Subject: patrol aircraft for pipelines, forest and coast

Hello,

We fly inspection patrols for pipeline owners, forest services and coastguards, often from clearings and small boats with no runway. We need a hybrid VTOL fixed-wing drone: it rises and lands on electric rotors and cruises on a wing with a petrol engine. We expect to take 100 a year.

Take-off mass must not exceed 55 kg. The largest payload is 10 kg, within a 200 mm cube, and hangs outside under the belly on four M5 screws, 100 mm apart fore and aft and 80 mm across. It draws up to 4 A at 15 V. At 100 km/h we want eight hours with a 2.5 kg camera and three hours with the full 10 kg. Allow three minutes of hover per flight.

It lives outdoors in rain and spray, so IP44. Expect gusts of 3.8 g and landings of 2 g with some drift. Boat crews will lift the loaded aircraft from one crane hook; allow 2 g there too.

Assembled, it must stand in a shelter 4.2 m wide and 2.8 m deep. Taken apart, no piece may be longer than our 2.1 m van floor. Two people with hand keys should have it ready in 20 minutes.

We hope to pay under €45,000 complete. The bare structure, without engine, motors, batteries and electronics, should cost about €8,000. The builder we have in mind is a light-fabrication shop. It has no composite lay-up room and no trained laminators, and tooling for the whole airframe must stay under €60,000.

Please tell us plainly where these wishes pull against each other.

Regards,
Head of flight operations

The designer's answer:

**What the patrol asks of the aircraft**

- Hover: 55 × 9.81 = 540 N, or 135 N on each of four rotors.
- Cruise: the wing area is about 1.38 m². At 100 km/h that needs a lift coefficient of 0.83, which leaves margin below a stall near 1.3.
- Gust: 540 × 3.8 = 2,050 N of lift.
- Hoist at 2 g, two slings at 30°: 540 / cos 30° = 623 N per eye.

**Decisions**

1. **Separate lift and cruise drives.** Four electric rotors lift; a piston engine pushes.
   - Feeding the rotors from an engine-driven generator loses. Full thrust takes 4 × 7.8 N m × 560 rad/s = 17.5 kW, more than the 11 kW engine gives.
   - Tilting the front rotors would save the pusher. It would also put a moving joint under each 220 N thrust and send cruise power through a generator.

2. **Twin booms set by propeller clearance.** The booms stand 705 mm from the centreline. The 762 mm lift propellers then pass about 38 mm from the 610 mm pusher. Fore and aft, the front discs end about 160 mm before the wing and the rear ones about 100 mm before the tail. The rotors' centre is x 1,008; the estimated centre of gravity moves between 982 and 1,020.

3. **Rotors leaning 4° outward.** The sideways thrust acts on a 0.68 m arm and adds 0.048 N m of yaw per newton, against 0.036 from propeller torque. Yaw authority more than doubles for 0.2% of lift.

4. **Formed skins on a bought skeleton.** Hand-laid carbon is ruled out by the shop. Injection tools for 1.4 m shells would break the tooling limit, and printed shells would need many joints. So the skins are vacuum-formed ASA: 2 mm on the fuselage, 0.9 on the booms, 0.8 on the tail and 0.5 on the wing. Laser-cut plywood and bought carbon tubes carry the loads. The price is mass: I aimed for 35 kg empty and estimate 41 kg with harness.

5. **A wing stiff enough to carry rotors.** A rear rotor alone puts 220 N × 0.71 m = 156 N m of twist into the wing. Bare 0.5 mm ASA would turn about 10° between boom and root. Bought foam liners with a 0.2 mm carbon face at 45° close a box of about 4,500 N m²: 156 × 0.48 / 4,500 gives 1.0°.

6. **Wings that slide off.** A one-piece wing would not fit the van. Each panel slides onto two carbon joiners, 40/34 and 20/17 mm, and is held by two hand-screwed pins.
   - In the gust the main joiner sees about 770 N m at the fuselage beams. On a section of 3,000 mm³ that is about 257 MPa, before relief from wing mass.
   - Where the joiner ends, 283 N m on caps 43 mm apart, each 16 × 2 mm, gives about 205 MPa.

7. **Boom tubes of 30/26 mm.** 220 N × 0.61 m to the front post is 134 N m, or 116 MPa. Between the posts a 10 mm hole for the tail's lead weakens the tube; about 118 N m there gives some 145 MPa on the net section; the peak at the hole's edge must still be worked out. Dowels clock every post and motor mount on the tube.

8. **An inverted-V tail.** It ties both booms together, and two surfaces do the work of elevator and rudder. Its 260 mm flat top gives the middle tongue and pin a square joint.

9. **Bow legs and an outside payload.** Each pair of legs is one 8 mm bow in 7075.
   - The rear bow's share at 55 kg is about 155 N a foot. At 0.30 m from the bolts that is about 80 MPa, and 84 at the antenna bracket's holes, so 2 g straight down gives about 170 MPa against a yield near 500.
   - The belly stands 270 mm up, which leaves 70 mm under a 200 mm payload for the legs' give, about 30 mm at 2 g.
   - The payload screws enter two aluminium rails blind, so none can reach the tank.

10. **Fuel kept apart from packs and avionics.** A 15 l bladder lies in an HDPE tub that drains overboard. A sealed plywood bulkhead divides it from packs and avionics. A drip tray lies under the fuel pump, filter and regulator. An aluminium shield stands between the 350 °C mufflers and the firewall.

**Drives: need against supply**

| Axis | Need | Available |
|---|---|---|
| Lift rotor, hover | 4.8 N m on average; 5.0 at the front pair with the centre of gravity at x 982 | 5 rated, so no margin there |
| Lift rotor, 220 N | 7.8 N m | 9.5 peak |
| Pusher, 130 km/h | 12 N m at 7,000 rpm, 8.8 kW | 11 kW engine |
| Aileron | 799 Pa × 0.064 m² × 0.068 m × 0.3 = 1.0 N m | 2.5 rated |
| Ruddervator | 799 Pa × 0.041 m² × 0.068 m × 0.38, for its wider 25° travel = 0.8 N m | 2.5 rated |
| Throttle | not worked out; 28 mm butterfly | 0.5 rated |

Each lift motor runs direct on two ball bearings, with no gearbox. If a front one burns out, the aircraft falls: a tethered three-minute hover at 55 kg, with the full payload and in summer heat, must show that the windings stand it, or all four need a higher rating, paid for out of the 14 kg. That can spare only 0.4 kg, since three hours with 10 kg aboard take 3 × 1.2 = 3.6 kg of fuel. Servo arm and horn are both 30 mm, so each surface follows its servo 1:1.

**Leads and hoses**

Two packs give 52 V and 20 Ah. Hover draws about 190 A, and each speed controller has its own fused pair. The pairs pass the tank in aluminium conduits and mate blind at wing root and boom. One stop switch opens the lift contactor; the other cuts engine controller and starter. Overflow and drip-tray hoses run down the rear legs.

**Making, at 100 a year**

- Skins, hatches and tub: vacuum-formed, with 1° draft or more on the tool's sides.
- Frames, floors, ribs, webs: plywood, laser-cut, most of them located by tabs or half laps. The two ribs at each boom are aluminium, because they carry the boom and pass the spar's moment to the joiner.
- Legs, rails, brackets, plates: aluminium, laser-cut, then bent or drilled where needed.
- Wing tips, pylons, tail knees, sills, drip tray: sintered PA12, small shapes that would otherwise each need a tool.
- Posts, mounts, studs, collars: aluminium, milled or turned.
- Control surfaces: sawn from hollow ASA profile.
- Bought: engine with starter-generator, motors, propellers, servos, packs, electronics, carbon tubes, liners, bladder.

**Assembly**

1. Build the avionics deck and frames onto the bulkhead; add beams, tank guard and cradled tub.
2. Add conduits, rear frame, rear floor with its fuel units, payload rails, then the engine on its firewall.
3. Slide in the joiners' sleeves; close the right shell, then the left, over the seam strips.
4. Put the bladder in through the rear hatch; bolt on legs; load packs; fit hatches.
5. Build wings, booms and tail separately.
6. In the field: joiners, wings, four lock pins, booms on two M6 each, tail collars, propellers.

For service, the front hatch opens packs and avionics, the rear hatch the filler and bladder. Each control surface's servo comes out on its own hatch.

**Check against the brief**

Not yet in the model that follows: the two cures at the end of this text, the covers for IP44, and whatever the front lift motors' hot hover calls for. All four hold up release.

- Take-off mass 55 kg: met as an operating limit. Only 14 kg remains for fuel and payload together.
- Payload 10 kg: not shown yet. 55 − 41 − 10 leaves 4 kg for fuel where three hours take 3.6, and the 41 is an estimate: weigh the first aircraft, and take out any excess over 0.4 kg. Its screw pattern and 200 mm cube: met. Supply: met, 15 V through a 5 A fuse.
- Endurance: to be tested. At an assumed lift-to-drag ratio of 10, I estimate 1.2 kg of fuel an hour. A full tank (11 kg) gives about 9 h with 2.5 kg aboard; 4 kg of fuel gives about 3.3 h with 10 kg.
- Three minutes' hover: to be tested. 1.04 kWh × 0.8 / 9.9 kW gives 5 minutes.
- Cruise at 100 km/h: to be tested.
- IP44: missed as drawn. Hatches have gaskets and vents have slats and mesh, but a 1 mm wire enters the fuel bay's open 5 mm drains, the avionics bay's open 10 mm one, the servo arms' slots and the booms' lead holes. These need mesh, boots and grommets, then the test.
- 3.8 g gust, 2 g landing and 2 g hoist: to be proof-loaded, the landing with drift, which the leg's sum leaves out.
- Shelter: met, 3.80 × 2.54 m with the nose probe.
- Longest piece: met, the boom at 1.83 m.
- Twenty minutes with hand keys: to be tested.
- Price and tooling: not costed. Quotes must be set against €45,000 complete, €8,000 for the bare structure and €60,000 for tools before release. Formed skins, laser-cut plywood, bought tubes and one servo type for all four surfaces serve them.

Your wishes pull against each other in mass: skins that your shop can handle weigh more than laid-up carbon, and payload and fuel share what is left. So full tank and full payload cannot fly together.

Two weak spots stay open. The ASA relies on paint against petrol: painted samples must stand a soak under load, or the sheet must change. The isolator nuts bear on plywood through large washers, so they need a low torque, still to be worked out from the plywood's crushing strength.

Two more I can't accept. The pusher gap is small, and blades that touch fly apart: engine rock and boom flex at full thrust have to be measured against the 38 mm, and if they can close it, the pusher must lose diameter and some thrust. The engine controller and ignition unit stand in the fuel bay, which relies on its vents and drains; one spark could light petrol vapour there. The controller must move ahead of the sealed bulkhead, and the ignition unit, in a rainproof case, out behind the firewall, so that no plug lead runs through the fuel bay; room for it clear of mufflers and cylinders is still to be found. So is room for the controller: it is 62 mm wide where the deck beside the autopilot has 50 free, and its ten leads aft need a way through the bulkhead's rubber strip, which now passes only two for it. The fuel pump stays, so it is an ignition-protected one.

design.py (build123d, millimetres) builds the pieces and their assembly, and ends with product, the parts list, where each made piece names the folder of its shop programs. Its other words: bodies: what moves as one, the first standing still; joins: how the copies of a body hold; joints: a tree, each at 0 in the pose drawn; loops: pins that close a linkage; cables: drawn only; order: each copy with the way it comes from, and how far; show: about six seconds of the product at work; bends: pressed aside as the other moves; yearly: how many are made in a year; spec: the ratings, loads, sizes and flows of such a product; drives: what moves each axis; tools: tool points with their payload; balances: it walks, flies, swims or balances. Part 1 of 6:

FILE: design.py
"""Hybrid VTOL fixed-wing drone: 3.8 m span, four lift rotors on twin booms, a pusher engine and an inverted-V tail.

x runs aft from the nose, y to the right wing, z up from the floor."""

import math
from functools import cache

from build123d import *


BOND, PLAY = 0.1, 0.2  # the epoxy line, and the play of a tab in its slot
SEAM = 0.09  # each half shell stops this short of its parting
DRAFT_ANGLE = 2
DRAFT = math.tan(math.radians(DRAFT_ANGLE))
PLY, RIB, THICK_PLY = 4, 3, 6
LEAD_IN = 0.8
CLEAR = {3: 3.4, 4: 4.5, 5: 5.5, 6: 6.6}  # clearance holes by thread
DOWEL_PLAY = 0.1  # dowels are set in epoxy

# Fuselage. Rows: x, top, half width at the chine, height of the chine, belly.
POD_ROWS = [
    (0, 366, 4, 363, 360), (15, 399, 36, 364, 346), (60, 455, 79, 366, 316), (140, 508, 121, 372, 291),
    (260, 548, 157, 387, 277), (400, 558, 175, 406, 271), (560, 544, 180, 430, 270), (720, 530, 184, 457, 271),
    (850, 526, 200, 463, 272), (1050, 527, 198, 458, 273), (1250, 519, 163, 443, 281), (1440, 500, 118, 418, 325),
]
POD_BACK = (0.6, 0.5, 0.22)  # fullness across, fullness upward, lean at the chine
POD_BELLY = (0.62, 0.5, 0.3)
POD_START, POD_END = 6, 1440
POD_WALL = 2
HATCH_GAP, HATCH_CORNER = 0.5, 8
HATCH_SLANT = 45  # the edges are cut at this angle, so that a hatch seats like a keystone
FRONT_HATCH = [(104, 352), (122, 286), (170, 203), (240, 194), (480, 197), (752, 226)]  # x, and across the slant
REAR_HATCH = [(1015, 266), (1310, 252)]
HATCH_FROM = {"front": 325, "rear": 345}  # where the cut starts, along the slant
SILL_IN, SILL_OUT, SILL_DEEP, SILL_SPLIT = 10, 11, 5.5, 430
GASKET, GASKET_SQUEEZE, GASKET_WIDE = 2.8, 1.2, 5  # the foam is squeezed by a third
SILL_TILT = {"nose": (40, 10), "side": (17, 8), "rear": (11, -5)}  # about x, then about y
BUTTONS = [(759, 70, -1), (1008, 96, 1), (1317, 92, -1)]  # x, y, and the way to the hatch; each pivot stands on the sill, 7 from the opening
BUTTON_LONG, BUTTON_TAIL, BUTTON_WIDE, BUTTON_THICK, BUTTON_WASHER = 39, 15, 7, 3, 1
BUTTON_HUB, BUTTON_PIVOT, BUTTON_SEAT, BUTTON_NUT, BUTTON_SPRING = 12, 4, 6.5, (12, 4.5), (8, 4.2, 0.45)
PIP_AT, PIP = 13.5, (3, 1.7, 9, 1.1)  # its dome, across and high, and its foot
LATCH_X, LATCH_Z, LATCH_REACH = 184, 398, 31
STUB_ANTENNAS = {"Nose": (55, 20, 7.5), "Back": (838, 0, 4)}  # x, the lean forward, and the height of the seat
STUB_BASE, STUB_SPIGOT, STUB_POCKET = 24, (14, 4), (12, 3)  # the seat's spigot, and the pocket and floor for the jack's nut
DISC_AT, DISC_LEAD, SMA_HOLE, SMA_BARREL = (900, 72), 32, 6.5, 13
PROBE_Z, PROBE_D, PROBE_OUT, PROBE_IN = 363, 6, 60, 40
EYE_AT, EYE_LOOP, EYE_THREAD = (982, 206), (21, 4.5), (6, 12)
EYE_RING, EYE_SPACER, SLING_ANGLE = (12, 4, 16), (12, 6.4, 3.5), 30  # the ring under it (thick, wall, neck), and its seat through the skin
# Strips inside the seam between the shells: back (1) or keel (-1), from and to
SEAM_STRIPS = {"Nose keel": (-1, 24, 645), "Middle keel": (-1, 738, 1150), "Tail keel": (-1, 1250, 1428), "Nose back": (1, 24, 92), "Middle back": (1, 766, 1001), "Tail back": (1, 1324, 1428)}
SEAM_STRIP, LIMBER = (30, 0.5), (48, 4)  # the frames' notch over the keel strip also lets water run to the drains
# Openings under the chine: x, and the share of the way from the keel to the chine
INLET_AT, INLET_D, STATIC_AT, STATIC_D = (40, 0.3), 16, (440, 0.82), 4
STOP_AT, STOP_BODY = {"lift": (112, 0.5), "engine": (148, 0.5)}, (13, 13, 14)  # at the nose, clear of the rotors
DRAIN_AT, PAYLOAD_SOCKET_AT, VENT_AT, TUB_DRAIN_AT = (632, 0.19), (562, 0.1), (1274, 0.3), (1058, 0.07)
LOUVRES_AT, LOUVRE_D = [(520, 0.32), (762, 0.32), (1100, 0.32)], 25  # the avionics bay's outlet, the fuel bay's inlet and outlet
BAY_DRAIN_AT, PAD_DRAIN_AT, BAY_DRAIN_D = (735, 0.035), (33.5, 12, 1.3), 5  # for water: behind the bulkhead, and in both corners of the rear leg's pad
SKIN_GROMMET, PIN_GROMMET, DISC_HOLE = 10, 12, 10  # each hole passes its lead's plug
DRAIN_HOSE, HOSE_GROMMET = (8, 6), 12  # the overflow and the two fuel drains

# Frames and floors, the tank, the packs and the boards. Frames: x
FRAMES = [(182, 385), (432, 420), (720, 466.5), (1170, 446)]
FRAME_EAR_Y, FRAME_EAR_Z = 92, 497
BULKHEAD_STEP = [(170.5, FRAMES[2][1]), (155, 482.5)]  # frame C follows the underside of the hatch's sill
ENTRY, ENTRY_Z, ENTRY_PITCH = (124, 14), 470, 11  # the rubber strip that seals the leads through frame C
ENTRY_LEADS = {  # place in the row, and diameter
    "left loom": (-5, 5), "left coax": (-4, 3), "left disc": (-3, 3), "generator": (-2, 6), "engine supply": (-1, 3), "stub": (0, 3), "engine loom": (1, 4),
    "right disc": (3, 3), "right coax": (4, 3), "right loom": (5, 5),
}
CONDUIT, CONDUIT_X, CONDUIT_AT, SADDLE = (20, 18), (714, 1000), (164, 448), (30, 24, 16)  # carries a wing's lift feeds past the tank
FEED, FEED_PITCH, BUNG, BUNG_SQUEEZE = 6, 7, (12, 2), 0.6  # a rubber bung closes each mouth round the four feeds
FAN, FAN_AT, FAN_BOLTS, FAN_HOLE = (50, 10), (105, 438), 40, 44
FIREWALL = 9
TRAY_Z, DECK_Z, FLOOR_Z = 335, 409, 370  # upper faces
TRAY_TAB, DECK_TAB, FLOOR_TAB, TAB = 55, 105, 22, 30  # where the tabs stand, and their width
BEAM_Y, BEAM_Z, BEAM_TOP, BEAM_TAB_Z, BEAM_HUMP = 80, 447, 507, 472, (930, 998, 516)
# The tank is a fabric bladder. It lies under a plywood guard, in a tub that takes its weight, catches any weep and drains overboard.
TUB_FROM, TUB_TO, TUB_TOP, TUB_WALL, TUB_CORNER, TUB_DRAFT = 728, 1162, 432, 1.5, 20, 3
TUB_SECTION, TUB_FLARE, TUB_SUMP, TUB_DRAIN = [(56, 298), (113, 335), (149, 392)], 17, (34, 24, 5), 10
TUB_SADDLES, TUB_HOOK = {"Front": 865, "Middle": 990, "Rear": 1125}, 4.5
TANK_WALL, TANK_PAD, TANK_PAD_Z = 0.5, (26, 160, 10), 370
GUARD, GUARD_NOTCH = (220, 2), (1092, 150)  # the emptied bladder comes out through the notch and the rear hatch
FILLER_X, FILLER_D, FILLER_BORE, FILLER_HIGH, NECK_NUT = 1058, 48, 32, 16, (58, 6)
FILLER_CAP, FILLER_NIPPLE, COUPLING_X, COUPLING_D, VALVE, SENSOR_Y = (42, 11), (29, 5), -10, 14, (11, 18, 40), 15  # the valve: x, across, height of its outlet
DRIP_TRAY, DRIP_TRAY_AT, DRIP_BOSS, DRIP_SPOUT = (244, 62, 12, 1.2), (1298, -45), (10, 6), (1250, -66, 14)  # under filter, pump and regulator
PACK_STRAP_X, STRAP_WIDE, STRAP = (255, 350), 25, 1.2
PACK, PACK_X = (200, 90, 75), 285
# The payload hangs under the belly on four M5, 100 x 80, just ahead of the centre of gravity
RAIL_X, RAIL_Y, RAIL_THICK, RAIL_TOP, RAIL_PAD = (790, 890), 40, 10, 320, (80, 3)
RAIL_HOLE, RAIL_THREAD = 12.5, 9  # blind, so that no bolt reaches the tub
BOARD, BOARD_AT, BOARD_HOLES, BOARD_POST = (90, 70, 1.6), (655, 108), (80, 60), 8
BOARD_PLUGS = {"supply": (-37, 0), "autopilot": (37, 0), "right wing": (10, 27), "left wing": (10, -27)}
BAR, BAR_X, BAR_Y, BAR_FEET, BAR_PITCH, BAR_POST = (130, 16, 5), 648, -120, 116, 17, 16
BAR_TAPS = [(k - 2.5) * BAR_PITCH for k in range(6)]  # the packs, the four speed controllers and the power unit
LUG_REACH, LUG_HIGH, LUG_BARREL = 14, 18, (13, 9)
DECK_HOLE, DECK_HOLE_D, FOOT, FOOT_BOLT_IN, TEE_NUT = (524, 36), 30, 5, 6, 4.2
# Equipment: x, y, floor, length, width, height
EQUIPMENT = {
    "Radio": (500, 108, DECK_Z, 110, 68, 36), "Power unit": (510, -108, DECK_Z, 130, 68, 44),
    "Contactor": (472, 0, DECK_Z, 62, 76, 70), "Main fuse": (560, -18, DECK_Z, 84, 34, 30), "Fuse block": (660, -64, DECK_Z, 104, 52, 32),
    "Charge fuse": (540, -55, DECK_Z, 60, 26, 22), "Branch fuse block": (583, 108, DECK_Z, 44, 80, 22),
    "Satellite receiver": (580, 32, DECK_Z, 70, 44, 18), "Engine controller": (1232, 40, FLOOR_Z, 90, 62, 24),
    "Ignition unit": (1335, 40, FLOOR_Z, 80, 58, 28), "Fuel filter": (1215, -45, FLOOR_Z, 50, 44, 28),
    "Fuel pump": (1292, -45, FLOOR_Z, 64, 52, 36), "Fuel regulator": (1365, -45, FLOOR_Z, 40, 48, 32),
}
FINNED, FIN_DEEP = ("Radio", "Power unit"), 12  # each stands behind a fan
MANIFOLD, MANIFOLD_Z, AIRSPEED, AIRSPEED_Z = (12, 20, 14), 332, (18, 30, 12), 331
AUTOPILOT, AUTOPILOT_X, AUTOPILOT_PAD = (70, 46, 22), 672, 6
BACKUP, BACKUP_X = (30, 105, 34), 412

# Legs. Each pair is one bow: 80 MPa under the rear bow's share of 55 kg, so it yields at 6.3 g.
LEG_X = (690, 1200)
LEG_PAD_Z, LEG_PAD_Y, LEG_PAD_X, LEG_PAD_CORNER = 267, 68, 32, 5
LEG_THICK, LEG_WIDE, TOE_WIDE, TOE_CORNER = 8, 52, 28, 5
LEG_SEAT, LEG_SEAT_WIDE = (52, 66), 64  # wider where the bolts pass
LEG_BEND = 50  # 7075-T6 bends cold on 6 thicknesses
LEG_START, LEG_ROOT, LEG_SLOPE, TOE, SOLE = LEG_BEND * DRAFT, 100, 56, 16, 2
LEG_BOLTS, BRACKET_BOLTS, BACKING = (45, 18), (88, 28), (120, 54, 3)  # a bow's bolts stand so far to each side, and so far fore and aft
# The bolts draw each bow onto two cheeks, which reach from frame C or D to a leg frame. A landing at 2 g with drift (630 N up, 380 N along,
# 101 N m) puts 630 N on a near tab and 460 N on a far one, 16 MPa in the plywood
CHEEK, CHEEK_HIGH, CHEEK_KNEE, CHEEK_SPAN, CHEEK_TAB, CHEEK_TAB_Z = 10, 22, (44, 19), (30, 100), 12, (20, 33)  # spans and tabs: near, then far
CHEEK_HOLE, CHEEK_THREAD = 17.5, 14  # blind
LEG_FRAMES, LEG_FRAME_TAB = [(-1, DECK_Z, 210, 54), (1, FLOOR_Z, 110, 16)], (45, 20)  # fore or aft of its leg, the floor above, and the window
BRACKET_THICK, BRACKET_WIDE, BRACKET_FROM, BRACKET_BEND, BRACKET_RISE, BRACKET_ANGLE = 2, 48, 80, 110, 46, 61
BLADE_ANTENNA, BLADE_BOLT_AT = (125, 50, 6), 34

# Wing. Its origin is the root's leading edge.
WING_X, ROOT_Y, WING_Z = 829, 224, 466
ROOT_CHORD, TIP_CHORD, PANEL, SWEEP = 446, 286, 1584, 125
WING_FOIL = (0.04, 0.13, 1.4)  # camber, thickness and half the trailing edge: NACA 4413
STUB_FOIL = (0.04, 0.13, 2.6)
WING_WALL, WING_EDGE = 0.5, 3.5
# Each skin is the outer face of a sandwich. The liners' carbon runs at 45 degrees, and with the nose strip and the rear web it closes
# the box that takes a boom's pitching moment to the root: 4,500 N m2, or 1 degree under 170 N m.
LINER, LINER_SHARES, LINER_COVE = 2.2, (0.033, 0.88), 5
NOSE_STRIP, NOSE_SHARES, TRAILING_SHARES = 0.4, (0.015, 0.03, 0.07), (0.925, 0.985)
ROOT_GAP = 0.6
STUB_IN = (80, 806, 478, 3.5)  # the stub inside the pod: y, leading edge, chord, added half thickness
STUB_BLEND, STUB_BLEND_X = 4, (850, 1274)  # the fillet under the stub
# Wing tip. Rows: out from the root, leading edge, chord, rise, cant, share of the section's thickness.
TIP_ROWS = [
    (PANEL, SWEEP, TIP_CHORD, 0, 0, 1), (1602, 130, 281, 0, 0, 0.97), (1620, 150, 261, 0, 8, 0.85), (1639, 205, 208, 5, 28, 0.62),
    (1656, 290, 127, 22, 48, 0.55), (1668, 360, 61, 43, 57, 0.55), (1675, 408, 17, 57, 60, 0.6),
]
TIP_SPIGOT, TIP_WALL, TIP_HOLLOW = 8, 1.2, [(0, 0.93), (1.5, 0.93), (6, 0.92), (14, 0.86), (22, 0.74)]  # by row: how far back it starts, and the share where it ends
JOINERS = [(153, 15.5, 40, 34, 42), (271, 14, 20, 17, 22)]  # x, z, outside, bore, sleeve
JOINER_PLAY, SLEEVE_PLUG = 0.5, 2  # at each end of a joiner; the rear wing sleeve's closed end
LOCK_X, LOCK_Y, LOCK_Z = (58, 310), 206.4, 10
LOCK_BLOCK, LOCK_TOP, LOCK_BORE, LOCK_DOWELS = (25, 22, 30), 17.5, 12.5, (8, 11, 10)  # the joiners place the wing, so the stud floats
STUD_D, STUD_FLAT, STUD_OUT, STUD_BORE = 12, 5, 29, 4.5
LOCK_NECK, LOCK_HEAD, LOCK_THREAD, LOCK_TIP = (9, 17.5), (14, 8), 11, (3.9, 28)
PLUG_X, PLUG_Z, PLUG, PLUG_CORNER, PLUG_BACK = 225, 16, (56, 22), 5, 16
COAX_X, COAX_D, COAX_BACK = 100, 10, 12
SPAR_SHARE, SPAR_WEB, SPAR_TAB, CAP, REAR_WEB_X = 0.41, 4, 20, (16, 2), 329
ROD_ANTENNA_AT = (120, 409)
BOLT_X, HARDPOINT, HARDPOINT_Z, HARDPOINT_HIGH, CUP = (105, 349), (25, 32), -1.5, (27, 17), (20, 8.5, 2)
CUP_BORE, HARDPOINT_DOWELS = 11, (8, 9)  # to either side of the bolt, and up from the foot
# One plug for each speed controller. Its nose holds two sleeves of 10 for the 150 A pins, 1.5 apart, and five small pins beside them
BOOM_PLUG_X, BOOM_PLUG_Z, BOOM_PLUG, BOOM_PLUG_KEY, BOOM_PLUG_IN = (232, 284), -2, (30, 27), 1.5, 12  # body, nose, their flat, and how far it engages
PLUG_HOOD, PLUG_TAILS = (32, 46, 5, 18.5), (18.5, 11)  # long, wide, and from and to above the tube's axis; where the feeds leave it
BOOM_SOCKET, SOCKET_BOSS, AILERON_LEAD = 29, (18, 19), (258, 15, 10)

# Control surfaces and their servos
AILERON_FROM, AILERON_SERVO_Y = 636, 1026
FLAP_CHORD, FLAP_GAP, HINGE_GAP, HINGE_SINK, FLAP_BEVEL, FLAP_WALL = 68, 2, 0.75, 1.2, 39, 1
FLAP_DEEP = {"wing": 18.5, "tail": 14.2}
LINK, LINK_SLOPE, ARM, ARM_Y, ARM_THICK = 88, 8, 30, 16.5, 3
HORN_FROM, HORN_TO = 24, 44
SERVO, SERVO_AXIS, SERVO_EARS = (40, 36, 20), (-10, 11.8), (48, 10)  # a standard 40 x 20 case with four ear holes
SERVO_HATCH, SERVO_POSTS, SERVO_FRAME, SERVO_FRAME_Z = (76, 56, 1.6), (65, 45), (90, 72, 3), 16
SERVO_LEAD, SERVO_LEAD_SLOT = (-14, 6), (12, 6)  # where the aileron servo's lead and plug pass its rib
PILOT = 2.3  # for tapping screws of 2.9

# Booms. The origin is on the tube's axis, abreast of the nose. Rows: x, half width, top and bottom from the chine.
BOOM_Y, BOOM_Z = 705, 427
ROTOR_LEAN = 4  # each boom is rolled outward, for yaw control
ROTOR_X = (325, 1690)
BOOM_CHINE, BOOM_TOP, BOOM_BOTTOM = 12, 10, 35
BOOM_ROWS = [
    (220, 11, 6, 6), (228, 21, 7.5, 10), (250, 34, 9, 18), (280, 42, BOOM_TOP, 27), (325, 44, BOOM_TOP, 33), (370, 41, BOOM_TOP, 34),
    (440, 35, BOOM_TOP, BOOM_BOTTOM), (1570, 35, BOOM_TOP, BOOM_BOTTOM), (1640, 41, BOOM_TOP, BOOM_BOTTOM), (1690, 44, BOOM_TOP, BOOM_BOTTOM),
    (1745, 39, BOOM_TOP, BOOM_BOTTOM), (1810, 27, 9, 34), (1900, 23, 8, 32),
]
BOOM_WALL = 0.9
BOOM_FLAT = (0.68, 0.63)  # share of the width that is flat, above and below
BOOM_TUBE, BOOM_TUBE_X = (30, 26), (305, 2046)
BOOM_DOWEL, TAIL_LEAD_Z = (4, 36), -7  # a dowel across the tube places and clocks each post and motor mount
CHINE_STRIP, CHINE_STRIP_X = 0.4, (256, 1895)
POST, POST_RING, POST_ROOT, POST_HOLE = 16, 38, 3.5, 25
MOUNT, MOUNT_CORNER, MOUNT_LUG, MOTOR_BOLTS = (42, 52, 4), 5, (18, 36), (30, 40)  # four M4 on a 50 circle
MOTOR_SPACER = (8, 4.3, 1.5)  # stands in the deck, so that the screws clamp metal only
CONTROLLER, CONTROLLER_X, CONTROLLER_Z, CONTROLLER_BOLTS = (124, 38, 13), (515, 1495), -17.2, (114, 31)
CONTROLLER_LEADS, WELL_WALL, WELL_FLOOR, PHASE_HOLE_AT, FORMER, MID_FORMER_X = (72, 28), 4, 1.1, (41, 17), 9, 760
PYLON_WIDE, PYLON_SIDE = 42, [(768, 20), (846, 39), (1258, 39), (1300, 20)]
PYLON_ENDS = (788, 1289)  # blunt
PYLON_WALL, PYLON_POCKET, PYLON_WINDOWS = 3, (800, 862), [(880, 1043), (1131, 1252)]
COLLAR_X, COLLAR_LONG, COLLAR_STEP, COLLAR_RING, COLLAR_SLIT = 1902, 100, 44, 14, 2.5
COLLAR_D, COLLAR_WAIST, COLLAR_SCREW_R, COLLAR_POCKET = (48, 36, 41, 54), 40, (19.5, 22.5), (10, 1.25)
SLEEVE, SLEEVE_SEAT = (36, 30.2), 60

# Lift motors and propellers. Blade rows: radius, leading edge, chord, pitch angle, thickness share, droop.
MOTOR_D, MOTOR_HIGH, HUB_HIGH, HUB_BOLTS, BLADE_PIVOT = 100, 45, 20, 23, 36
ROTOR_ANGLES = (64, -54, -55, 55)  # front right, rear right, front left, rear left
LIFT_BLADE = [
    (46, 11, 23, 0, 0.25, 0), (62, 13, 30, 14, 0.2, 0), (85, 16, 48, 22, 0.13, 0), (115, 18, 66, 21, 0.1, 0), (150, 18, 72, 18, 0.09, 0),
    (210, 17, 60, 14, 0.08, 0), (290, 14, 42, 11, 0.08, 0), (350, 12, 29, 9, 0.08, 0), (372, 10, 24, 8, 0.08, -2), (381, 2, 13, 8, 0.1, -10),
]

# Tail. A panel's origin is its leading edge at mid-span.
TAIL_X, TAIL_CHORD, TAIL_SLOPE = 2175, 305, 31
TAIL_FOIL = (0, 0.112, 1.4)
TAIL_WALL = 0.8
TAIL_MID, TAIL_PANEL, KNEE_Y = 340, 600, 130
KNEE_AT = (BOOM_Y - KNEE_Y) / math.cos(math.radians(TAIL_SLOPE))
TAIL_TOP = BOOM_Z + KNEE_AT * math.sin(math.radians(TAIL_SLOPE))
TAIL_SPARS, TAIL_SPAR_LONG, TAIL_CABLE_X, PRINT_WALL = [(76, 16, 13), (215, 8, 5)], 656, 104, 1.1
KNEE_SOCKET, KNEE_WEB = 4, 3  # the wall round each spar, and the web that carries it
TAIL_POD = [(0, 21), (190, 21), (250, 18), (292, 12), (308, 0)]  # x, radius
TONGUE, TONGUE_X, TONGUE_SCREW_Y, TAIL_PIN = (30, 90, 5), 150, 22, (8, 60)

# Engine. Its origin is on the crankshaft, at the rear face of the engine plate.
ENGINE_Z, ISOLATOR, ISOLATOR_SQUARE, ENGINE_PLATE, ENGINE_SQUARE = 425, (25, 20), 90, 5, 54
ISOLATOR_WASHER = (18, 6.4, 1.6)  # ISO 7093, large, to spread each nut's load on the plywood
ENGINE_X = POD_END + ISOLATOR[1] + ENGINE_PLATE
CASE_D, CYLINDER_X, CYLINDER_BASE, CYLINDER_HIGH, FINS = 84, (88, 68), 43, 98, 9
INTAKE_X, INTAKE_Z, INTAKE_LEAN, THROTTLE_AT, THROTTLE_BORE, FILTER_AT = 84, 36, 38, 68, 28, 100
GENERATOR_X, GENERATOR_D, PUSHER_X, PUSHER_HUB, PUSHER_BOLTS, PUSHER_ANGLE = 165, 108, 222, 24, 34, 4
PUSHER_WASHER = 3
PUSHER_BLADE = [
    (20, 13, 28, 30, 0.5, 0), (50, 14, 32, 42, 0.3, 0), (90, 18, 45, 38, 0.16, 0), (150, 21, 54, 26, 0.12, 0),
    (220, 18, 47, 18, 0.1, 0), (285, 12, 33, 14, 0.09, 0), (305, 6, 22, 13, 0.09, 0),
]
HEAT_SHIELD, SHIELD_TOP, SHIELD_NOTCH = (210, 70, 1), -27, (76, 10)  # between the mufflers and the firewall
CRANK_SENSOR, CRANK_SENSOR_X, CRANK_SENSOR_TURN, HEAD_SENSOR, AIR_SENSOR = (12, 12, 54), 150, 35, (5, 14, 13), (10, 31, 88)
FIREWALL_LEADS = {  # y, z, the split grommet's bore, and the hole, which passes the lead's plug
    "right plug": (74, 420, 6, 32), "left plug": (-74, 420, 6, 32), "generator": (16, 476, 6, 20), "loom": (-16, 476, 10, 20), "fuel": (-72, 458, 5, 10),
}


# ---------------------------------------------------------------- smooth bodies

def between(rows, x, warp=float):
    """The row at x, on curves that pass through the given rows and never overshoot them."""
    at = [warp(r[0]) for r in rows]
    k = max(0, min(len(rows) - 2, sum(a <= warp(x) for a in at) - 1))
    h = at[k + 1] - at[k]
    t, out = (warp(x) - at[k]) / h, []
    for i in range(1, len(rows[0])):
        p, q, r = ((rows[j + 1][i] - rows[j][i]) / (at[j + 1] - at[j]) for j in (max(k - 1, 0), k, min(k + 1, len(rows) - 2)))
        a, b = (2 * u * v / (u + v) if u * v > 0 else 0 for u, v in ((p, q), (q, r)))
        out.append((1 + 2 * t) * (1 - t) ** 2 * rows[k][i] + t * (1 - t) ** 2 * h * a + t * t * (3 - 2 * t) * rows[k + 1][i] + t * t * (t - 1) * h * b)
    return out


def bezier(poles, t):
    return sum((p * w for p, w in zip(poles, ((1 - t) ** 3, 3 * t * (1 - t) ** 2, 3 * t * t * (1 - t), t ** 3))), Vector())


def spline(points):
    return Edge.make_spline(points, parameters=list(range(len(points))))


def lines(*points):
    return [Edge.make_line(a, b) for a, b in zip(points, points[1:])]


def inward(surface, x, t, depth, way, half=0):
    """The step, in the plane across x, that leads depth under a surface; half: room for a square-edged plate twice that thick."""
    normal = (surface(x + 0.05, t) - surface(x - 0.05, t)).cross(surface(x, t + 1e-4) - surface(x, t - 1e-4)).normalized() * -way
    across = Vector(0, normal.Y, normal.Z)
    return across.normalized() * ((depth + half * abs(normal.X)) / across.length)


def pod_curve(x, way, t):
    """A point of the fuselage's back (way 1) or belly (-1), from the middle (t 0) to the chine (1)."""
    top, wide, chine, belly = between(POD_ROWS, x, lambda v: math.sqrt(max(v, 0)))
    z, (across, up, lean) = (top, POD_BACK) if way > 0 else (belly, POD_BELLY)
    return bezier([Vector(x, 0, z), Vector(x, across * wide, z - way * across * wide * DRAFT),
                   Vector(x, wide - lean * up * abs(z - chine), chine + up * (z - chine)), Vector(x, wide, chine)], t)


def pod_points(x, depth=0, half=0):
    """The back's and the belly's points at x, depth under the skin."""
    stops = [k / 8 for k in range(9)]
    sides = [[pod_curve(x, way, t) for t in stops] for way in (1, -1)]
    if depth:
        steps = [[inward(lambda u, v: pod_curve(u, way, v), x, t, depth, way, half) for t in stops] for way in (1, -1)]
        a, b = steps[0][-1], steps[1][-1]
        turn = a.Y * b.Z - a.Z * b.Y
        corner = Vector(0, a.dot(a) * b.Z - b.dot(b) * a.Z, b.dot(b) * a.Y - a.dot(a) * b.Y) / turn
        for side, step in zip(sides, steps):
            step[0], step[-1] = Vector(0, 0, step[0].Z), corner
            side[:] = [p + s for p, s in zip(side, step)]
    return sides


@cache
def pod_body(depth=0, start=POD_START, end=POD_END, count=46):
    """The right half of the pod without its wing stub, through sections that crowd at both ends; one that falls close to a frame is moved onto it."""
    wires = []
    for k in range(count + 1):
        x = (start ** 0.5 + (end ** 0.5 - start ** 0.5) * (k / count - 0.14 * math.sin(2 * math.pi * k / count))) ** 2
        back, belly = pod_points(next((at for at, _ in FRAMES if abs(at - x) < 0.02 * at), x), depth)
        wires.append(Wire([spline(back), spline(belly[::-1]), *lines(belly[0], back[0])]))
    return Solid.make_loft(wires)


def foil_height(u, way, chord, foil, extra=0):
    """The upper (way 1) or lower (-1) face of a four-digit NACA section with a blunt trailing edge, at the share u of its chord."""
    camber, thick, edge = foil
    mean = camber * (u * (0.8 - u) / 0.16 if u < 0.4 else (0.2 + 0.8 * u - u * u) / 0.36)
    half = 5 * thick * (0.2969 * u ** 0.5 - 0.126 * u - 0.3516 * u ** 2 + 0.2843 * u ** 3 - 0.1036 * u ** 4)
    return chord * (mean + way * half) + way * (edge * u + extra * u ** 0.25)


def foil_point(chord, foil, way, root, depth=0, extra=0):
    """A point (x, z) depth under one face of a section; root is the square root of its share of the chord."""
    face = lambda s: Vector(s * s * chord, foil_height(s * s, way, chord, foil, extra))
    along = (face(root + 1e-4) - face(root - 1e-4)).normalized()
    return face(root) + Vector(along.Y, -along.X) * (way * depth)


def foil_points(chord, foil, way, depth=0, extra=0, end=None):
    """One face of a section as (x, z) from the nose back, depth under the skin."""
    last = math.sqrt(((end or chord) - depth) / chord)
    return [Vector(depth, 0), *(foil_point(chord, foil, way, last * k / 18, depth, extra) for k in range(1, 19))]


def foil_run(plane, chord, foil, way, depth, start, end, count=4):
    """Points under one face of a section, from one share of its chord to another."""
    roots = [start ** 0.5 + (end ** 0.5 - start ** 0.5) * k / count for k in range(count + 1)]
    return [plane.from_local_coords(foil_point(chord, foil, way, root, depth) if root else Vector(depth, 0)) for root in roots]


def nose_run(plane, chord, foil, depth, share):
    """Points round a section's nose, from this share of the upper face to the same of the lower."""
    upper, lower = (foil_run(plane, chord, foil, way, depth, 0, share, 3) for way in (1, -1))
    return [*upper[::-1], *lower[1:]]


def ring_of(*runs):
    """A closed wire of splines through these runs of points, with a straight line from each to the next."""
    return Wire([edge for run, following in zip(runs, [*runs[1:], runs[0]]) for edge in (spline(run), *lines(run[-1], following[0]))])


def foil_wire(plane, chord, foil, depth=0, extra=0, end=None):
    upper, lower = ([plane.from_local_coords(p) for p in foil_points(chord, foil, way, depth, extra, end)] for way in (1, -1))
    return Wire([spline(upper), *lines(upper[-1], lower[-1]), spline(lower[::-1])])


def across(x, y, z=0, cant=0):
    """The plane of a section across the span: x aft and y up, leaning inward by cant."""
    return Plane((x, y, z), (1, 0, 0), (0, -math.cos(math.radians(cant)), -math.sin(math.radians(cant))))


def nose_at(y):
    return SWEEP * y / PANEL


def chord_at(y):
    return ROOT_CHORD + (TIP_CHORD - ROOT_CHORD) * y / PANEL


def wing_face(x, y, way):
    """Height of the wing's upper or lower skin over its chord."""
    return foil_height((x - nose_at(y)) / chord_at(y), way, chord_at(y), WING_FOIL)


def hinge_at(y):
    return nose_at(y) + chord_at(y) - FLAP_CHORD


def stub_section(y):
    """Leading edge, chord and added thickness of the wing stub at y."""
    share = (ROOT_Y - y) / (ROOT_Y - STUB_IN[0])
    return WING_X + (STUB_IN[1] - WING_X) * share, ROOT_CHORD + (STUB_IN[2] - ROOT_CHORD) * share, STUB_IN[3] * share


def stub_wire(y, depth):
    """A section of the stub; its trailing edge is round"""
    nose, chord, extra = stub_section(y)
    plane, radius = across(nose, y, WING_Z), STUB_FOIL[2] + extra
    upper, lower = ([plane.from_local_coords(p) for p in foil_points(chord, STUB_FOIL, way, depth, extra, chord - radius + depth)] for way in (1, -1))
    apex = Vector(nose + chord - max(depth, 0.1), y, (upper[-1].Z + lower[-1].Z) / 2)
    return Wire([spline(upper), Edge.make_three_point_arc(upper[-1], apex, lower[-1]), spline(lower[::-1])])


@cache
def stub_body(depth=0):
    return Solid.make_loft([stub_wire(y, depth) for y in (STUB_IN[0] + depth, ROOT_Y - ROOT_GAP + 2 * depth)], True)


def leg_pad(x, depth=0):
    """The flat seat that a leg bolts to, with sloping sides."""
    wires = []
    for rise in (depth, 60):
        half, wide = LEG_PAD_X + 0.75 * rise - 1.25 * depth, LEG_PAD_Y + rise / 2 - 1.12 * depth
        corners = [(-half - 3, 0), (-half, wide), (half, wide), (half + 3, 0)]
        wires.append(Wire.make_polygon([(x + u, v, LEG_PAD_Z + rise + v * DRAFT) for u, v in corners]))
    pad = Solid.make_loft(wires, True)
    pad = pad.fillet(2 * LEG_PAD_CORNER - depth, pad.edges().filter_by(lambda e: e.center().Y > LEG_PAD_Y and e.bounding_box().size.Z > 20))
    return pad.fillet(LEG_PAD_CORNER - depth, pad.edges().filter_by(lambda e: e.center().Y > 1 and e.center().Z < LEG_PAD_Z + 8))


@cache
def blend_ball(x):
    """The ball that rolls in the corner under the stub at x: its centre, and the angle at which it touches the flank."""
    flank = [pod_curve(x, way, 1 - k / 400) for way in (1, -1) for k in range(90)]
    low, high = max(p.Y for p in flank if p.Z > WING_Z - 10), ROOT_Y
    for _ in range(16):
        nose, chord, extra = stub_section(y := (low + high) / 2)
        centre = Vector(x, y, WING_Z + foil_height((x - nose) / chord, -1, chord, STUB_FOIL, extra) - STUB_BLEND)
        reach = min((p - centre for p in flank), key=abs)
        low, high = (y, high) if abs(reach) < STUB_BLEND else (low, y)
    return centre, math.degrees(math.atan2(reach.Z, reach.Y)) % 360


def stub_blend(depth=0):
    """The fillet between the stub's lower face and the flank; it bites 0.3 into both."""
    wires, (start, end) = [], STUB_BLEND_X
    for k in range(25):
        centre, angle = blend_ball(start + depth + (end - start - 2.6 * depth) * k / 24)
        at = lambda turn, r: centre + Vector(0, r, 0).rotate(Axis.X, turn)
        radius, middle = STUB_BLEND + depth + 0.3, (90 + angle) / 2
        upper, lower, apex = at(90, radius), at(angle, radius), at(middle, radius / math.cos(math.radians(middle - 90)) + 6)
        wires.append(Wire([Edge.make_three_point_arc(upper, at(middle, radius), lower), *lines(lower, at(angle, radius + 6), apex, upper)]))
    return Solid.make_loft(wires)


@cache
def hull(depth=0):
    """The right half of the fuselage with its wing stub and leg pads; inside the skin it runs on past its open ends."""
    return pod_body(depth, POD_START - depth, POD_END + 4 * depth).fuse(stub_body(depth)).fuse(stub_blend(depth), *(leg_pad(x, depth) for x in LEG_X))


@cache
def wing_body(depth=0, start=0, end=PANEL):
    return Solid.make_loft([foil_wire(across(nose_at(y), y), chord_at(y), WING_FOIL, depth) for y in (start, end)], True)


def boom_curve(x, way, t):
    """A point of the boom's rounded flank, from its flat (t 0) to the chine (1)."""
    wide, top, bottom = between(BOOM_ROWS, x)
    high, flat = (top, BOOM_FLAT[0]) if way > 0 else (-bottom, BOOM_FLAT[1])
    poles = [(flat * wide, high), ((0.55 + 0.45 * flat) * wide, high), (wide - 0.12 * abs(high), 0.5 * high), (wide, 0)]
    return bezier([Vector(x, y, BOOM_CHINE + z) for y, z in poles], t)


def boom_edges(x, way, depth=0, half=0):
    """The boom's upper or lower outline at x, from the right chine to the left."""
    right = [boom_curve(x, way, k / 5) + inward(lambda u, v: boom_curve(u, way, v), x, k / 5, depth, way, half) for k in range(6)]
    a, b = right[-2:]
    right[-1] = b + (b - a) * ((BOOM_CHINE - b.Z) / (b.Z - a.Z))
    flipped = [Vector(p.X, -p.Y, p.Z) for p in right]
    return [spline(right[::-1]), *lines(right[0], flipped[0]), spline(flipped)]


def closed(edges):
    return Wire([*edges, *lines(edges[-1] @ 1, edges[0] @ 0)])


def boom_stations(end=BOOM_ROWS[-1][0]):
    """Where a boom's sections stand: they crowd at the motor pads and at both ends."""
    nose, front, rear = BOOM_ROWS[0][0], BOOM_ROWS[6][0], BOOM_ROWS[7][0]
    return [*(nose + (front - nose) * (k / 16) ** 1.7 for k in range(16)),
            *(front + (rear - front) * (k / 24 - 0.085 * math.sin(math.pi * k / 12)) for k in range(24)),
            *(rear + (end - rear) * (k / 20 + 0.28 * math.sin(math.pi * k / 20)) for k in range(21))]


def deck_height(x, y):
    """Height of the fuselage's back or its wing stub, whichever is higher."""
    low, high = 0, 1
    for _ in range(40):
        t = (low + high) / 2
        low, high = (t, high) if pod_curve(x, 1, t).Y < y else (low, t)
    nose, chord, extra = stub_section(y)
    on_stub = y > STUB_IN[0] and nose < x < nose + chord
    return max(pod_curve(x, 1, t).Z, WING_Z + foil_height((x - nose) / chord, 1, chord, STUB_FOIL, extra) if on_stub else 0)


def tangent(height, x, y):
    """The place on a surface z = height(x, y), with z along its normal and x aft."""
    aft, out = Vector(1, 0, height(x + 0.5, y) - height(x - 0.5, y)), Vector(0, 1, height(x, y + 0.5) - height(x, y - 0.5))
    return Plane((x, y, height(x, y)), aft, aft.cross(out)).location


def on_deck(x, y):
    return tangent(lambda u, v: deck_height(u, abs(v)), x, y)


def on_flank(x, z):
    """The place on the right shell's flank above the chine, at height z, with x level."""
    plane = Plane(on_deck(x, min((pod_curve(x, 1, k / 200) for k in range(200)), key=lambda p: abs(p.Z - z)).Y))
    return Pos(0, SEAM, 0) * Plane(plane.origin, plane.z_dir.cross(Vector(0, 0, 1)), plane.z_dir).location


def on_belly(x, t):
    """The place on the right shell below the chine, with z outward and x aft."""
    point = pod_curve(x, -1, t)
    aft, up = pod_curve(x + 0.5, -1, t) - pod_curve(x - 0.5, -1, t), pod_curve(x, -1, t + 0.001) - pod_curve(x, -1, t - 0.001)
    return Pos(0, SEAM, 0) * Plane(point, aft, up.cross(aft)).location


def on_wing(x, y, way=1):
    return tangent(lambda u, v: wing_face(u, v, way), x, y)


def toward(point, way):
    return Plane(point, z_dir=way).location


def left(place, about="y"):
    """The place on the left side that mirrors this one, for a piece that is mirrored or symmetric across its own y or z."""
    plane, flip = Plane(place), lambda v: Vector(v.X, -v.Y, v.Z)
    return Plane(flip(plane.origin), flip(plane.x_dir), flip(plane.z_dir) * (1 if about == "y" else -1)).location


def pair(places, about="y"):
    return [*places, *(left(p, about) for p in places)]


def sided(part, side):
    return part if side > 0 else mirror(part, Plane.XZ)


def corners(long, wide):
    return [(a * long / 2, b * wide / 2) for a in (-1, 1) for b in (-1, 1)]


def diagonal(long, wide):
    return corners(long, wide)[::3]


def drill(holes):
    """Cuts holes (place, diameter, depth to either side of it) along each place's z, in the piece that is being built."""
    add([place * Rot(0, 0, 30) * Solid.make_cylinder(d / 2, 2 * deep, Plane.XY.offset(-deep)) for place, d, deep in holes], mode=Mode.SUBTRACT)


def slab(low, high):
    return Solid.make_box(*(b - a for a, b in zip(low, high)), Plane(low))


UP = (Align.CENTER, Align.CENTER, Align.MIN)
DOWN = (Align.CENTER, Align.CENTER, Align.MAX)


# ---------------------------------------------------------------- fuselage

SLANT = Plane((0, 0, 0), (1, 0, 0), (0, math.sin(math.radians(HATCH_SLANT)), math.cos(math.radians(HATCH_SLANT))))


@cache
def hatch_outline(which, grow=0):
    """The right half of a hatch opening as seen along the slant (y is down the flank), running on past the middle."""
    with BuildSketch() as outline:
        with BuildLine():
            p = [(x, -v) for x, v in (FRONT_HATCH if which == "front" else REAR_HATCH)]
            if which == "front":
                ThreePointArc(*p[:3])
                Line(p[2], p[3])
                ThreePointArc(*p[3:])
            else:
                Line(*p)
            Polyline(p[-1], (p[-1][0], -440), (p[0][0], -440), p[0])
        make_face()
        fillet([v for v in outline.vertices() if v.Y > -300], SILL_IN + HATCH_CORNER)
        if grow:
            offset(amount=grow)
    return outline.sketch.face()


def hatch_prism(which, grow=0):
    return Solid.extrude(SLANT.offset(HATCH_FROM[which]).location * hatch_outline(which, grow), SLANT.z_dir * 220)


def leg_place(x):
    """x outward along a right leg's root, z up from its upper face, which is bedded in sealant."""
    return Pos(x, 0, LEG_PAD_Z - BOND) * Rot(DRAFT_ANGLE, 0, 0) * Rot(0, 0, 90)


def rail_bolt(x):
    """Where a payload bolt enters the right shell, with z down."""
    point = min((pod_curve(x, -1, k / 4000) for k in range(1000)), key=lambda p: abs(p.Y + SEAM - RAIL_Y))
    return Pos(x, RAIL_Y, round(point.Z, 1)) * Rot(180, 0, 0)


def pin_hole(x):
    """Square to the skin, and on a lock pin's axis at half the wall; its grommet keeps rain out and the pin from shaking loose."""
    normal = Plane(on_deck(WING_X + x, LOCK_Y)).z_dir * POD_WALL / 2
    return on_deck(WING_X + x + normal.X, LOCK_Y + normal.Y)


def stub_place(name):
    """The top of a stub antenna's seat."""
    x, lean, high = STUB_ANTENNAS[name]
    return Pos(x, 0, deck_height(x, 0)) * Rot(0, -lean, 0) * Pos(0, 0, high)


def stub_hole(name, play):
    return stub_place(name) * Pos(0, 0, -STUB_ANTENNAS[name][2]), STUB_SPIGOT[0] + play, 10


def button_place(x, y, way):
    """On the skin, with x toward the hatch."""
    return Pos(0, SEAM, 0) * on_deck(x, y) * Rot(0, 0, 90 - 90 * way)


def pad_drains():
    """In the fore and aft corners of the rear leg's pad, the lowest place behind the tub."""
    x, y, z = PAD_DRAIN_AT
    return [toward((LEG_X[1] + way * x, y, LEG_PAD_Z + z), (way, 0, -2)) for way in (-1, 1)]


def shell_holes(side):
    """A shell's drilled holes, as on the right side: place, diameter, depth to either side."""
    right_only = [(INLET_AT, INLET_D), *((at, 6.2) for at in STOP_AT.values()), (PAYLOAD_SOCKET_AT, 12.2), (TUB_DRAIN_AT, HOSE_GROMMET)]
    both = [(DRAIN_AT, SKIN_GROMMET), (VENT_AT, HOSE_GROMMET), (STATIC_AT, STATIC_D + PLAY), (BAY_DRAIN_AT, BAY_DRAIN_D), *((at, LOUVRE_D) for at in LOUVRES_AT)]
    return [
        *((on_belly(*at), d, 5) for at, d in both + (right_only if side > 0 else [])),
        *((place, BAY_DRAIN_D, 4) for place in pad_drains()),
        *((pin_hole(x), PIN_GROMMET, 5) for x in LOCK_X),
        (Pos(*EYE_AT, deck_height(*EYE_AT)), EYE_SPACER[0] + PLAY, 5),
        (on_deck(*DISC_AT) * Pos(DISC_LEAD, 0, 0), DISC_HOLE, 5),
        *((button_place(*row), CLEAR[BUTTON_PIVOT], 5) for row in BUTTONS),
        *(stub_hole(name, 0.5) for name in STUB_ANTENNAS),
        *((leg_place(x) * bolt * Rot(180, 0, 0), CLEAR[5], 5) for x in LEG_X for bolt in leg_bolts()[:2]),
        *((rail_bolt(x), CLEAR[5], 5) for x in RAIL_X),
    ]


@cache
def right_shell():
    with BuildPart() as shell:
        with Locations((0, SEAM, 0)):
            add(hull())
            add(hull(POD_WALL), mode=Mode.SUBTRACT)
        add([hatch_prism("front"), hatch_prism("rear")], mode=Mode.SUBTRACT)
    return shell.part


def make_shell(side):
    with BuildPart() as shell:
        add(right_shell())
        drill(shell_holes(side))
    return sided(shell.part, side)


def make_seam_strip(name):
    """Glass laminate that laps both shells from inside."""
    (way, start, end), (wide, thick) = SEAM_STRIPS[name], SEAM_STRIP
    count, sections = 3 + round((end - start) / 30), []
    for k in range(count + 1):
        x = (start ** 0.5 + (end ** 0.5 - start ** 0.5) * k / count) ** 2
        reach = wide / 2 / pod_curve(x, way, 0.1).Y * 0.1
        outside, inside = ([pod_curve(x, way, t) + inward(lambda u, v: pod_curve(u, way, v), x, t, depth, way) for t in (reach, 2 * reach / 3, reach / 3)]
                           for depth in (POD_WALL + 2 * BOND, POD_WALL + 2 * BOND + thick))
        outside, inside = ([*half, *(Vector(p.X, -p.Y, p.Z) for p in half[::-1])] for half in (outside, inside))
        sections.append(ring_of(outside, inside[::-1]))
    with BuildPart() as strip:
        add(Solid.make_loft(sections))
        for antenna, (x, _, _) in STUB_ANTENNAS.items():
            if way > 0 and start < x < end:
                drill([stub_hole(antenna, 1)])
    return strip.part


@cache
def under_hatch(which):
    """The room under a hatch and its sill, right half."""
    return (hull(POD_WALL) & hatch_prism(which, SILL_OUT + 12)).solid()


def sunk(which, depth):
    return under_hatch(which).translate(SLANT.z_dir * -depth)


def make_hatch(which):
    with BuildPart() as hatch:
        add(hull())
        add(hatch_prism(which, -HATCH_GAP), mode=Mode.INTERSECT)
        add(hull(POD_WALL), mode=Mode.SUBTRACT)
        mirror(about=Plane.XZ)
    return hatch.part


def right_band(which, outside, inside, room, bottom):
    """The right half of a strip along the edge of a hatch opening: what lies of room between two outlines and above a depth."""
    with BuildPart() as band:
        add(room)
        add(hatch_prism(which, outside), mode=Mode.INTERSECT)
        add(hatch_prism(which, inside), mode=Mode.SUBTRACT)
        add(sunk(which, bottom), mode=Mode.SUBTRACT)
        split(bisect_by=Plane.XZ, keep=Keep.BOTTOM)
    return max(band.solids(), key=lambda s: s.center().Z)


@cache
def right_sill(which):
    with BuildPart() as sill:
        add(right_band(which, SILL_OUT, -SILL_IN, sunk(which, BOND), SILL_DEEP))
        add(hatch_prism(which, 1).cut(sunk(which, GASKET)), mode=Mode.SUBTRACT)
        for row in BUTTONS[:1] if which == "front" else BUTTONS[1:]:
            with Locations(button_place(*row) * Pos(0, 0, -BUTTON_SEAT)):
                Cylinder(BUTTON_NUT[0] / 2 + PLAY, BUTTON_SEAT - POD_WALL - GASKET - PLAY, align=UP)
                Cylinder(BUTTON_NUT[0] / 2 + PLAY, BUTTON_NUT[1], align=DOWN, mode=Mode.SUBTRACT)
            drill([(button_place(*row), CLEAR[BUTTON_PIVOT], 2 * BUTTON_SEAT)])
    return sill.part


def make_sill(name, side):
    """The rebated flange that a hatch lies on, bonded into one shell, with a seat for each turn button's nut; it is tilted to lie flat."""
    which, start, end = {"nose": ("front", 0, SILL_SPLIT), "side": ("front", SILL_SPLIT, POD_END), "rear": ("rear", 0, POD_END)}[name]
    with BuildPart() as sill:
        with Locations(Rot(0, SILL_TILT[name][1], 0) * Rot(SILL_TILT[name][0], 0, 0)):
            add(right_sill(which))
            add(slab((start + PLAY, 0.5, 0), (end - PLAY, 300, 700)), mode=Mode.INTERSECT)
    return sided(sill.part, side)


def make_gasket(which):
    """Drawn at its free height, into the hatch that squeezes it."""
    depth = POD_WALL - GASKET_SQUEEZE
    with BuildPart() as gasket:
        add(right_band(which, -3, -3 - GASKET_WIDE, pod_body(depth).fuse(stub_body(depth)), GASKET - 0.05))
        mirror(about=Plane.XZ)
    return gasket.part


def make_turn_button():
    """A disc spring draws it onto its washer with 200 N, so it bears 60 N from the hatch before it lifts; the gasket asks 30.
    When it is shut it lies on the foot of a pip on the hatch, whose dome stands in its second hole."""
    with BuildPart() as button:
        with BuildSketch():
            with Locations((BUTTON_LONG / 2 - BUTTON_TAIL, 0)):
                SlotOverall(BUTTON_LONG, BUTTON_WIDE)
            Circle(BUTTON_HUB / 2)
            Circle(BUTTON_PIVOT / 2 + BOND, mode=Mode.SUBTRACT)
            with Locations((PIP_AT, 0)):
                Circle(PIP[0] / 2, mode=Mode.SUBTRACT)
        extrude(amount=BUTTON_THICK / 2, both=True)
    return button.part


def make_antenna_seat(name):
    """The antenna's jack is nutted into it on the bench; it is then bonded across the seam from outside."""
    (x, _, high), (spigot, deep), (pocket, floor), place = STUB_ANTENNAS[name], STUB_SPIGOT, STUB_POCKET, stub_place(name)
    halves = [place.inverse() * sided(pod_body(-2 * BOND, x - STUB_BASE, x + STUB_BASE, 8), side).solid() for side in (1, -1)]
    with BuildPart() as seat:
        Cylinder(STUB_BASE / 2, 2 * high + deep, align=DOWN, rotation=(0, 0, 45))
        add(halves, mode=Mode.SUBTRACT)
        Cylinder(spigot / 2, high + deep, align=DOWN, rotation=(0, 0, 45))
        with Locations((0, 0, -floor)):
            Cylinder(pocket / 2, high + deep, align=DOWN, mode=Mode.SUBTRACT)
        Hole(SMA_HOLE / 2)
    return seat.part


def make_probe_socket():
    """The tip of the nose, with a spigot into the shells and a seat for the probe."""
    with BuildPart() as socket:
        add(pod_body(0, 0, POD_START - BOND, 10))
        add(pod_body(POD_WALL + BOND, POD_START - 1, POD_START + 8, 8))
        mirror(about=Plane.XZ)
        drill([(toward((0, 0, PROBE_Z), (1, 0, 0)), PROBE_D + 0.2, 30)])
    return socket.part

def probe_outline():
    r, long = PROBE_D / 2, PROBE_OUT + PROBE_IN
    return [(1, 0), (1.7, 0), (2, 0.3), (2, 10), (r, 10), (r, long - 8), (1.6, long), (1, long)]


def make_probe():
    """Pitot tube along z, its mouth on top; the hose pushes on the stepped end."""
    with BuildPart() as probe:
        with BuildSketch(Plane.XZ):
            Polygon(*probe_outline(), align=None)
        revolve(axis=Axis.Z)
    return probe.part


def frame_face(x, thick, gap=BOND):
    back, belly = ([Vector(p.Y + SEAM * (k > 0), p.Z) for k, p in enumerate(side)] for side in pod_points(x, POD_WALL + gap, thick / 2))
    flip = lambda points: [Vector(-p.X, p.Y) for p in points]
    return Face(Wire([spline(back), spline(belly[::-1]), spline(flip(belly)), spline(flip(back)[::-1])]))


def limber(x):
    """The notch over the keel strip, in a frame at x."""
    return Face.make_rect(LIMBER[0], 2 * LIMBER[1]).translate((0, pod_points(x, POD_WALL)[1][0].Z, 0))


def floor_slots(*floors):
    return [Face.make_rect(TAB + PLAY, PLY + PLAY).translate((way * y, z - PLY / 2, 0)) for y, z in floors for way in (-1, 1)]


def beam_slots():
    return [Face.make_rect(THICK_PLY + PLAY, TAB + PLAY).translate((way * BEAM_Y, BEAM_TAB_Z, 0)) for way in (-1, 1)]


def cheek_place(k):
    """A leg's right cheek, on the backing plate and square to it: x toward the leg frame, y up."""
    seat, way = Plane(leg_place(LEG_X[k]) * Pos(LEG_BOLTS[0], 0, BOND + POD_WALL + 0.05 + BACKING[2])), Vector(LEG_FRAMES[k][0], 0, 0)
    return Plane(seat.origin, way, way.cross(seat.z_dir)).location


def cheek_slots(far):
    at = (cheek_place(0) * Pos(0, CHEEK_TAB_Z[far] + CHEEK_TAB / 2, 0)).position
    return [Face.make_rect(CHEEK + PLAY, CHEEK_TAB + PLAY).rotate(Axis.Z, way * DRAFT_ANGLE).translate((way * at.Y, at.Z, 0)) for way in (-1, 1)]


def fan_bolts():
    """As y and z."""
    return [(side * (FAN_AT[0] + a), FAN_AT[1] + b) for side in (1, -1) for a, b in diagonal(FAN_BOLTS, FAN_BOLTS)]


def make_frame(k):
    """An open frame, flat as seen from behind; the second has ears for the fans, the last for the wing beams."""
    x, top = FRAMES[k]
    floors, windows = {  # windows: y, z, width, height
        0: ([(TRAY_TAB, TRAY_Z)], [(0, 308, 70, 22), (0, 361, 150, 26)]),
        1: ([(TRAY_TAB, TRAY_Z), (DECK_TAB, DECK_Z)], [(0, 303, 110, 32), (0, 368, 210, 46)]),
        3: ([(FLOOR_TAB, FLOOR_Z)], [(0, 337, 120, 30), (0, 436, 124, 96)]),
    }[k]
    with BuildPart() as frame:
        with BuildSketch():
            add(frame_face(x, PLY))
            with Locations((0, top)):
                Rectangle(500, 300, align=(Align.CENTER, Align.MIN), mode=Mode.SUBTRACT)
            if k == 1:
                with Locations(FAN_AT, (-FAN_AT[0], FAN_AT[1])):
                    RectangleRounded(FAN[0] + 6, FAN[0] + 6, 6)
                    Circle(FAN_HOLE / 2, mode=Mode.SUBTRACT)
                with Locations(*fan_bolts()):
                    Circle(TEE_NUT / 2 + BOND, mode=Mode.SUBTRACT)
            if k == 3:
                with Locations((0, FRAME_EAR_Z - 40)):
                    RectangleRounded(2 * FRAME_EAR_Y, 80, 6)
            add([*floor_slots(*floors), *([*beam_slots(), *cheek_slots(False)] if k == 3 else [limber(x)])], mode=Mode.SUBTRACT)
            for y, z, wide, high in windows:
                with Locations((y, z)):
                    RectangleRounded(wide, high, min(high / 2 - 1, 20), mode=Mode.SUBTRACT)
        extrude(amount=PLY / 2, both=True)
    return frame.part


def under_front_hatch():
    """The part of frame C's plane that lies between the hatch's sills."""
    y, z = BULKHEAD_STEP[-1]
    return Face.make_rect(2 * y, 100).translate((0, z + 50, 0))


def make_bulkhead():
    """Frame C shuts the fuel bay off from the packs and the avionics: it reaches from the leg's pad to the hatch, and is sealed all round."""
    x, top = FRAMES[2]
    pad = Plane.YZ.offset(x + PLY / 2)
    sump = pad.to_local_coords(leg_pad(LEG_X[0], POD_WALL + 3 * BOND).intersect(pad).face())
    with BuildPart() as bulkhead:
        with BuildSketch():
            add(frame_face(x - PLY / 2, PLY, 2.5 * BOND))
            with Locations((0, top)):
                Rectangle(500, 300, align=(Align.CENTER, Align.MIN), mode=Mode.SUBTRACT)
            Polygon(*BULKHEAD_STEP, *((-y, z) for y, z in BULKHEAD_STEP[::-1]), align=None)
            add([frame_face(x, PLY, GASKET) & under_front_hatch(), sump, sump.mirror(Plane.YZ)])
            add([*floor_slots((DECK_TAB, DECK_Z)), *beam_slots(), *cheek_slots(False)], mode=Mode.SUBTRACT)
            with Locations((0, ENTRY_Z)):
                RectangleRounded(*ENTRY, 3, mode=Mode.SUBTRACT)
            with Locations(CONDUIT_AT, (-CONDUIT_AT[0], CONDUIT_AT[1])):
                Circle(CONDUIT[0] / 2 + BOND, mode=Mode.SUBTRACT)
        extrude(amount=PLY / 2, both=True)
    return bulkhead.part


def make_bulkhead_seal():
    """Drawn at its free height, into the hatch that squeezes it."""
    x = FRAMES[2][0]
    with BuildPart() as seal:
        with BuildSketch():
            add(frame_face(x, PLY, -GASKET_SQUEEZE))
            add(under_front_hatch(), mode=Mode.INTERSECT)
            add(frame_face(x, PLY, GASKET - 0.05), mode=Mode.SUBTRACT)
        extrude(amount=PLY / 2, both=True)
    return seal.part


MAIN_SLEEVE_AT = Vector(WING_X + JOINERS[0][0], 0, WING_Z + JOINERS[0][1])


def make_conduit_saddle():
    """Hangs a conduit's rear end under the main sleeve; the origin is on the sleeve's axis"""
    drop = CONDUIT_AT[1] - MAIN_SLEEVE_AT.Z
    with BuildPart() as saddle:
        with Locations((0, 0, drop + 4)):
            Box(*SADDLE, align=UP)
        drill([(Rot(90, 0, 0), JOINERS[0][4] + PLAY, SADDLE[1]), (Pos(0, 0, drop) * Rot(0, 90, 0), CONDUIT[0] + PLAY, SADDLE[0])])
    return saddle.part


EYE_RING_TOP = round(deck_height(*EYE_AT) - POD_WALL - 0.4 - MAIN_SLEEVE_AT.Z, 1)
EYE_RING_BORE = JOINERS[0][4] + PLAY
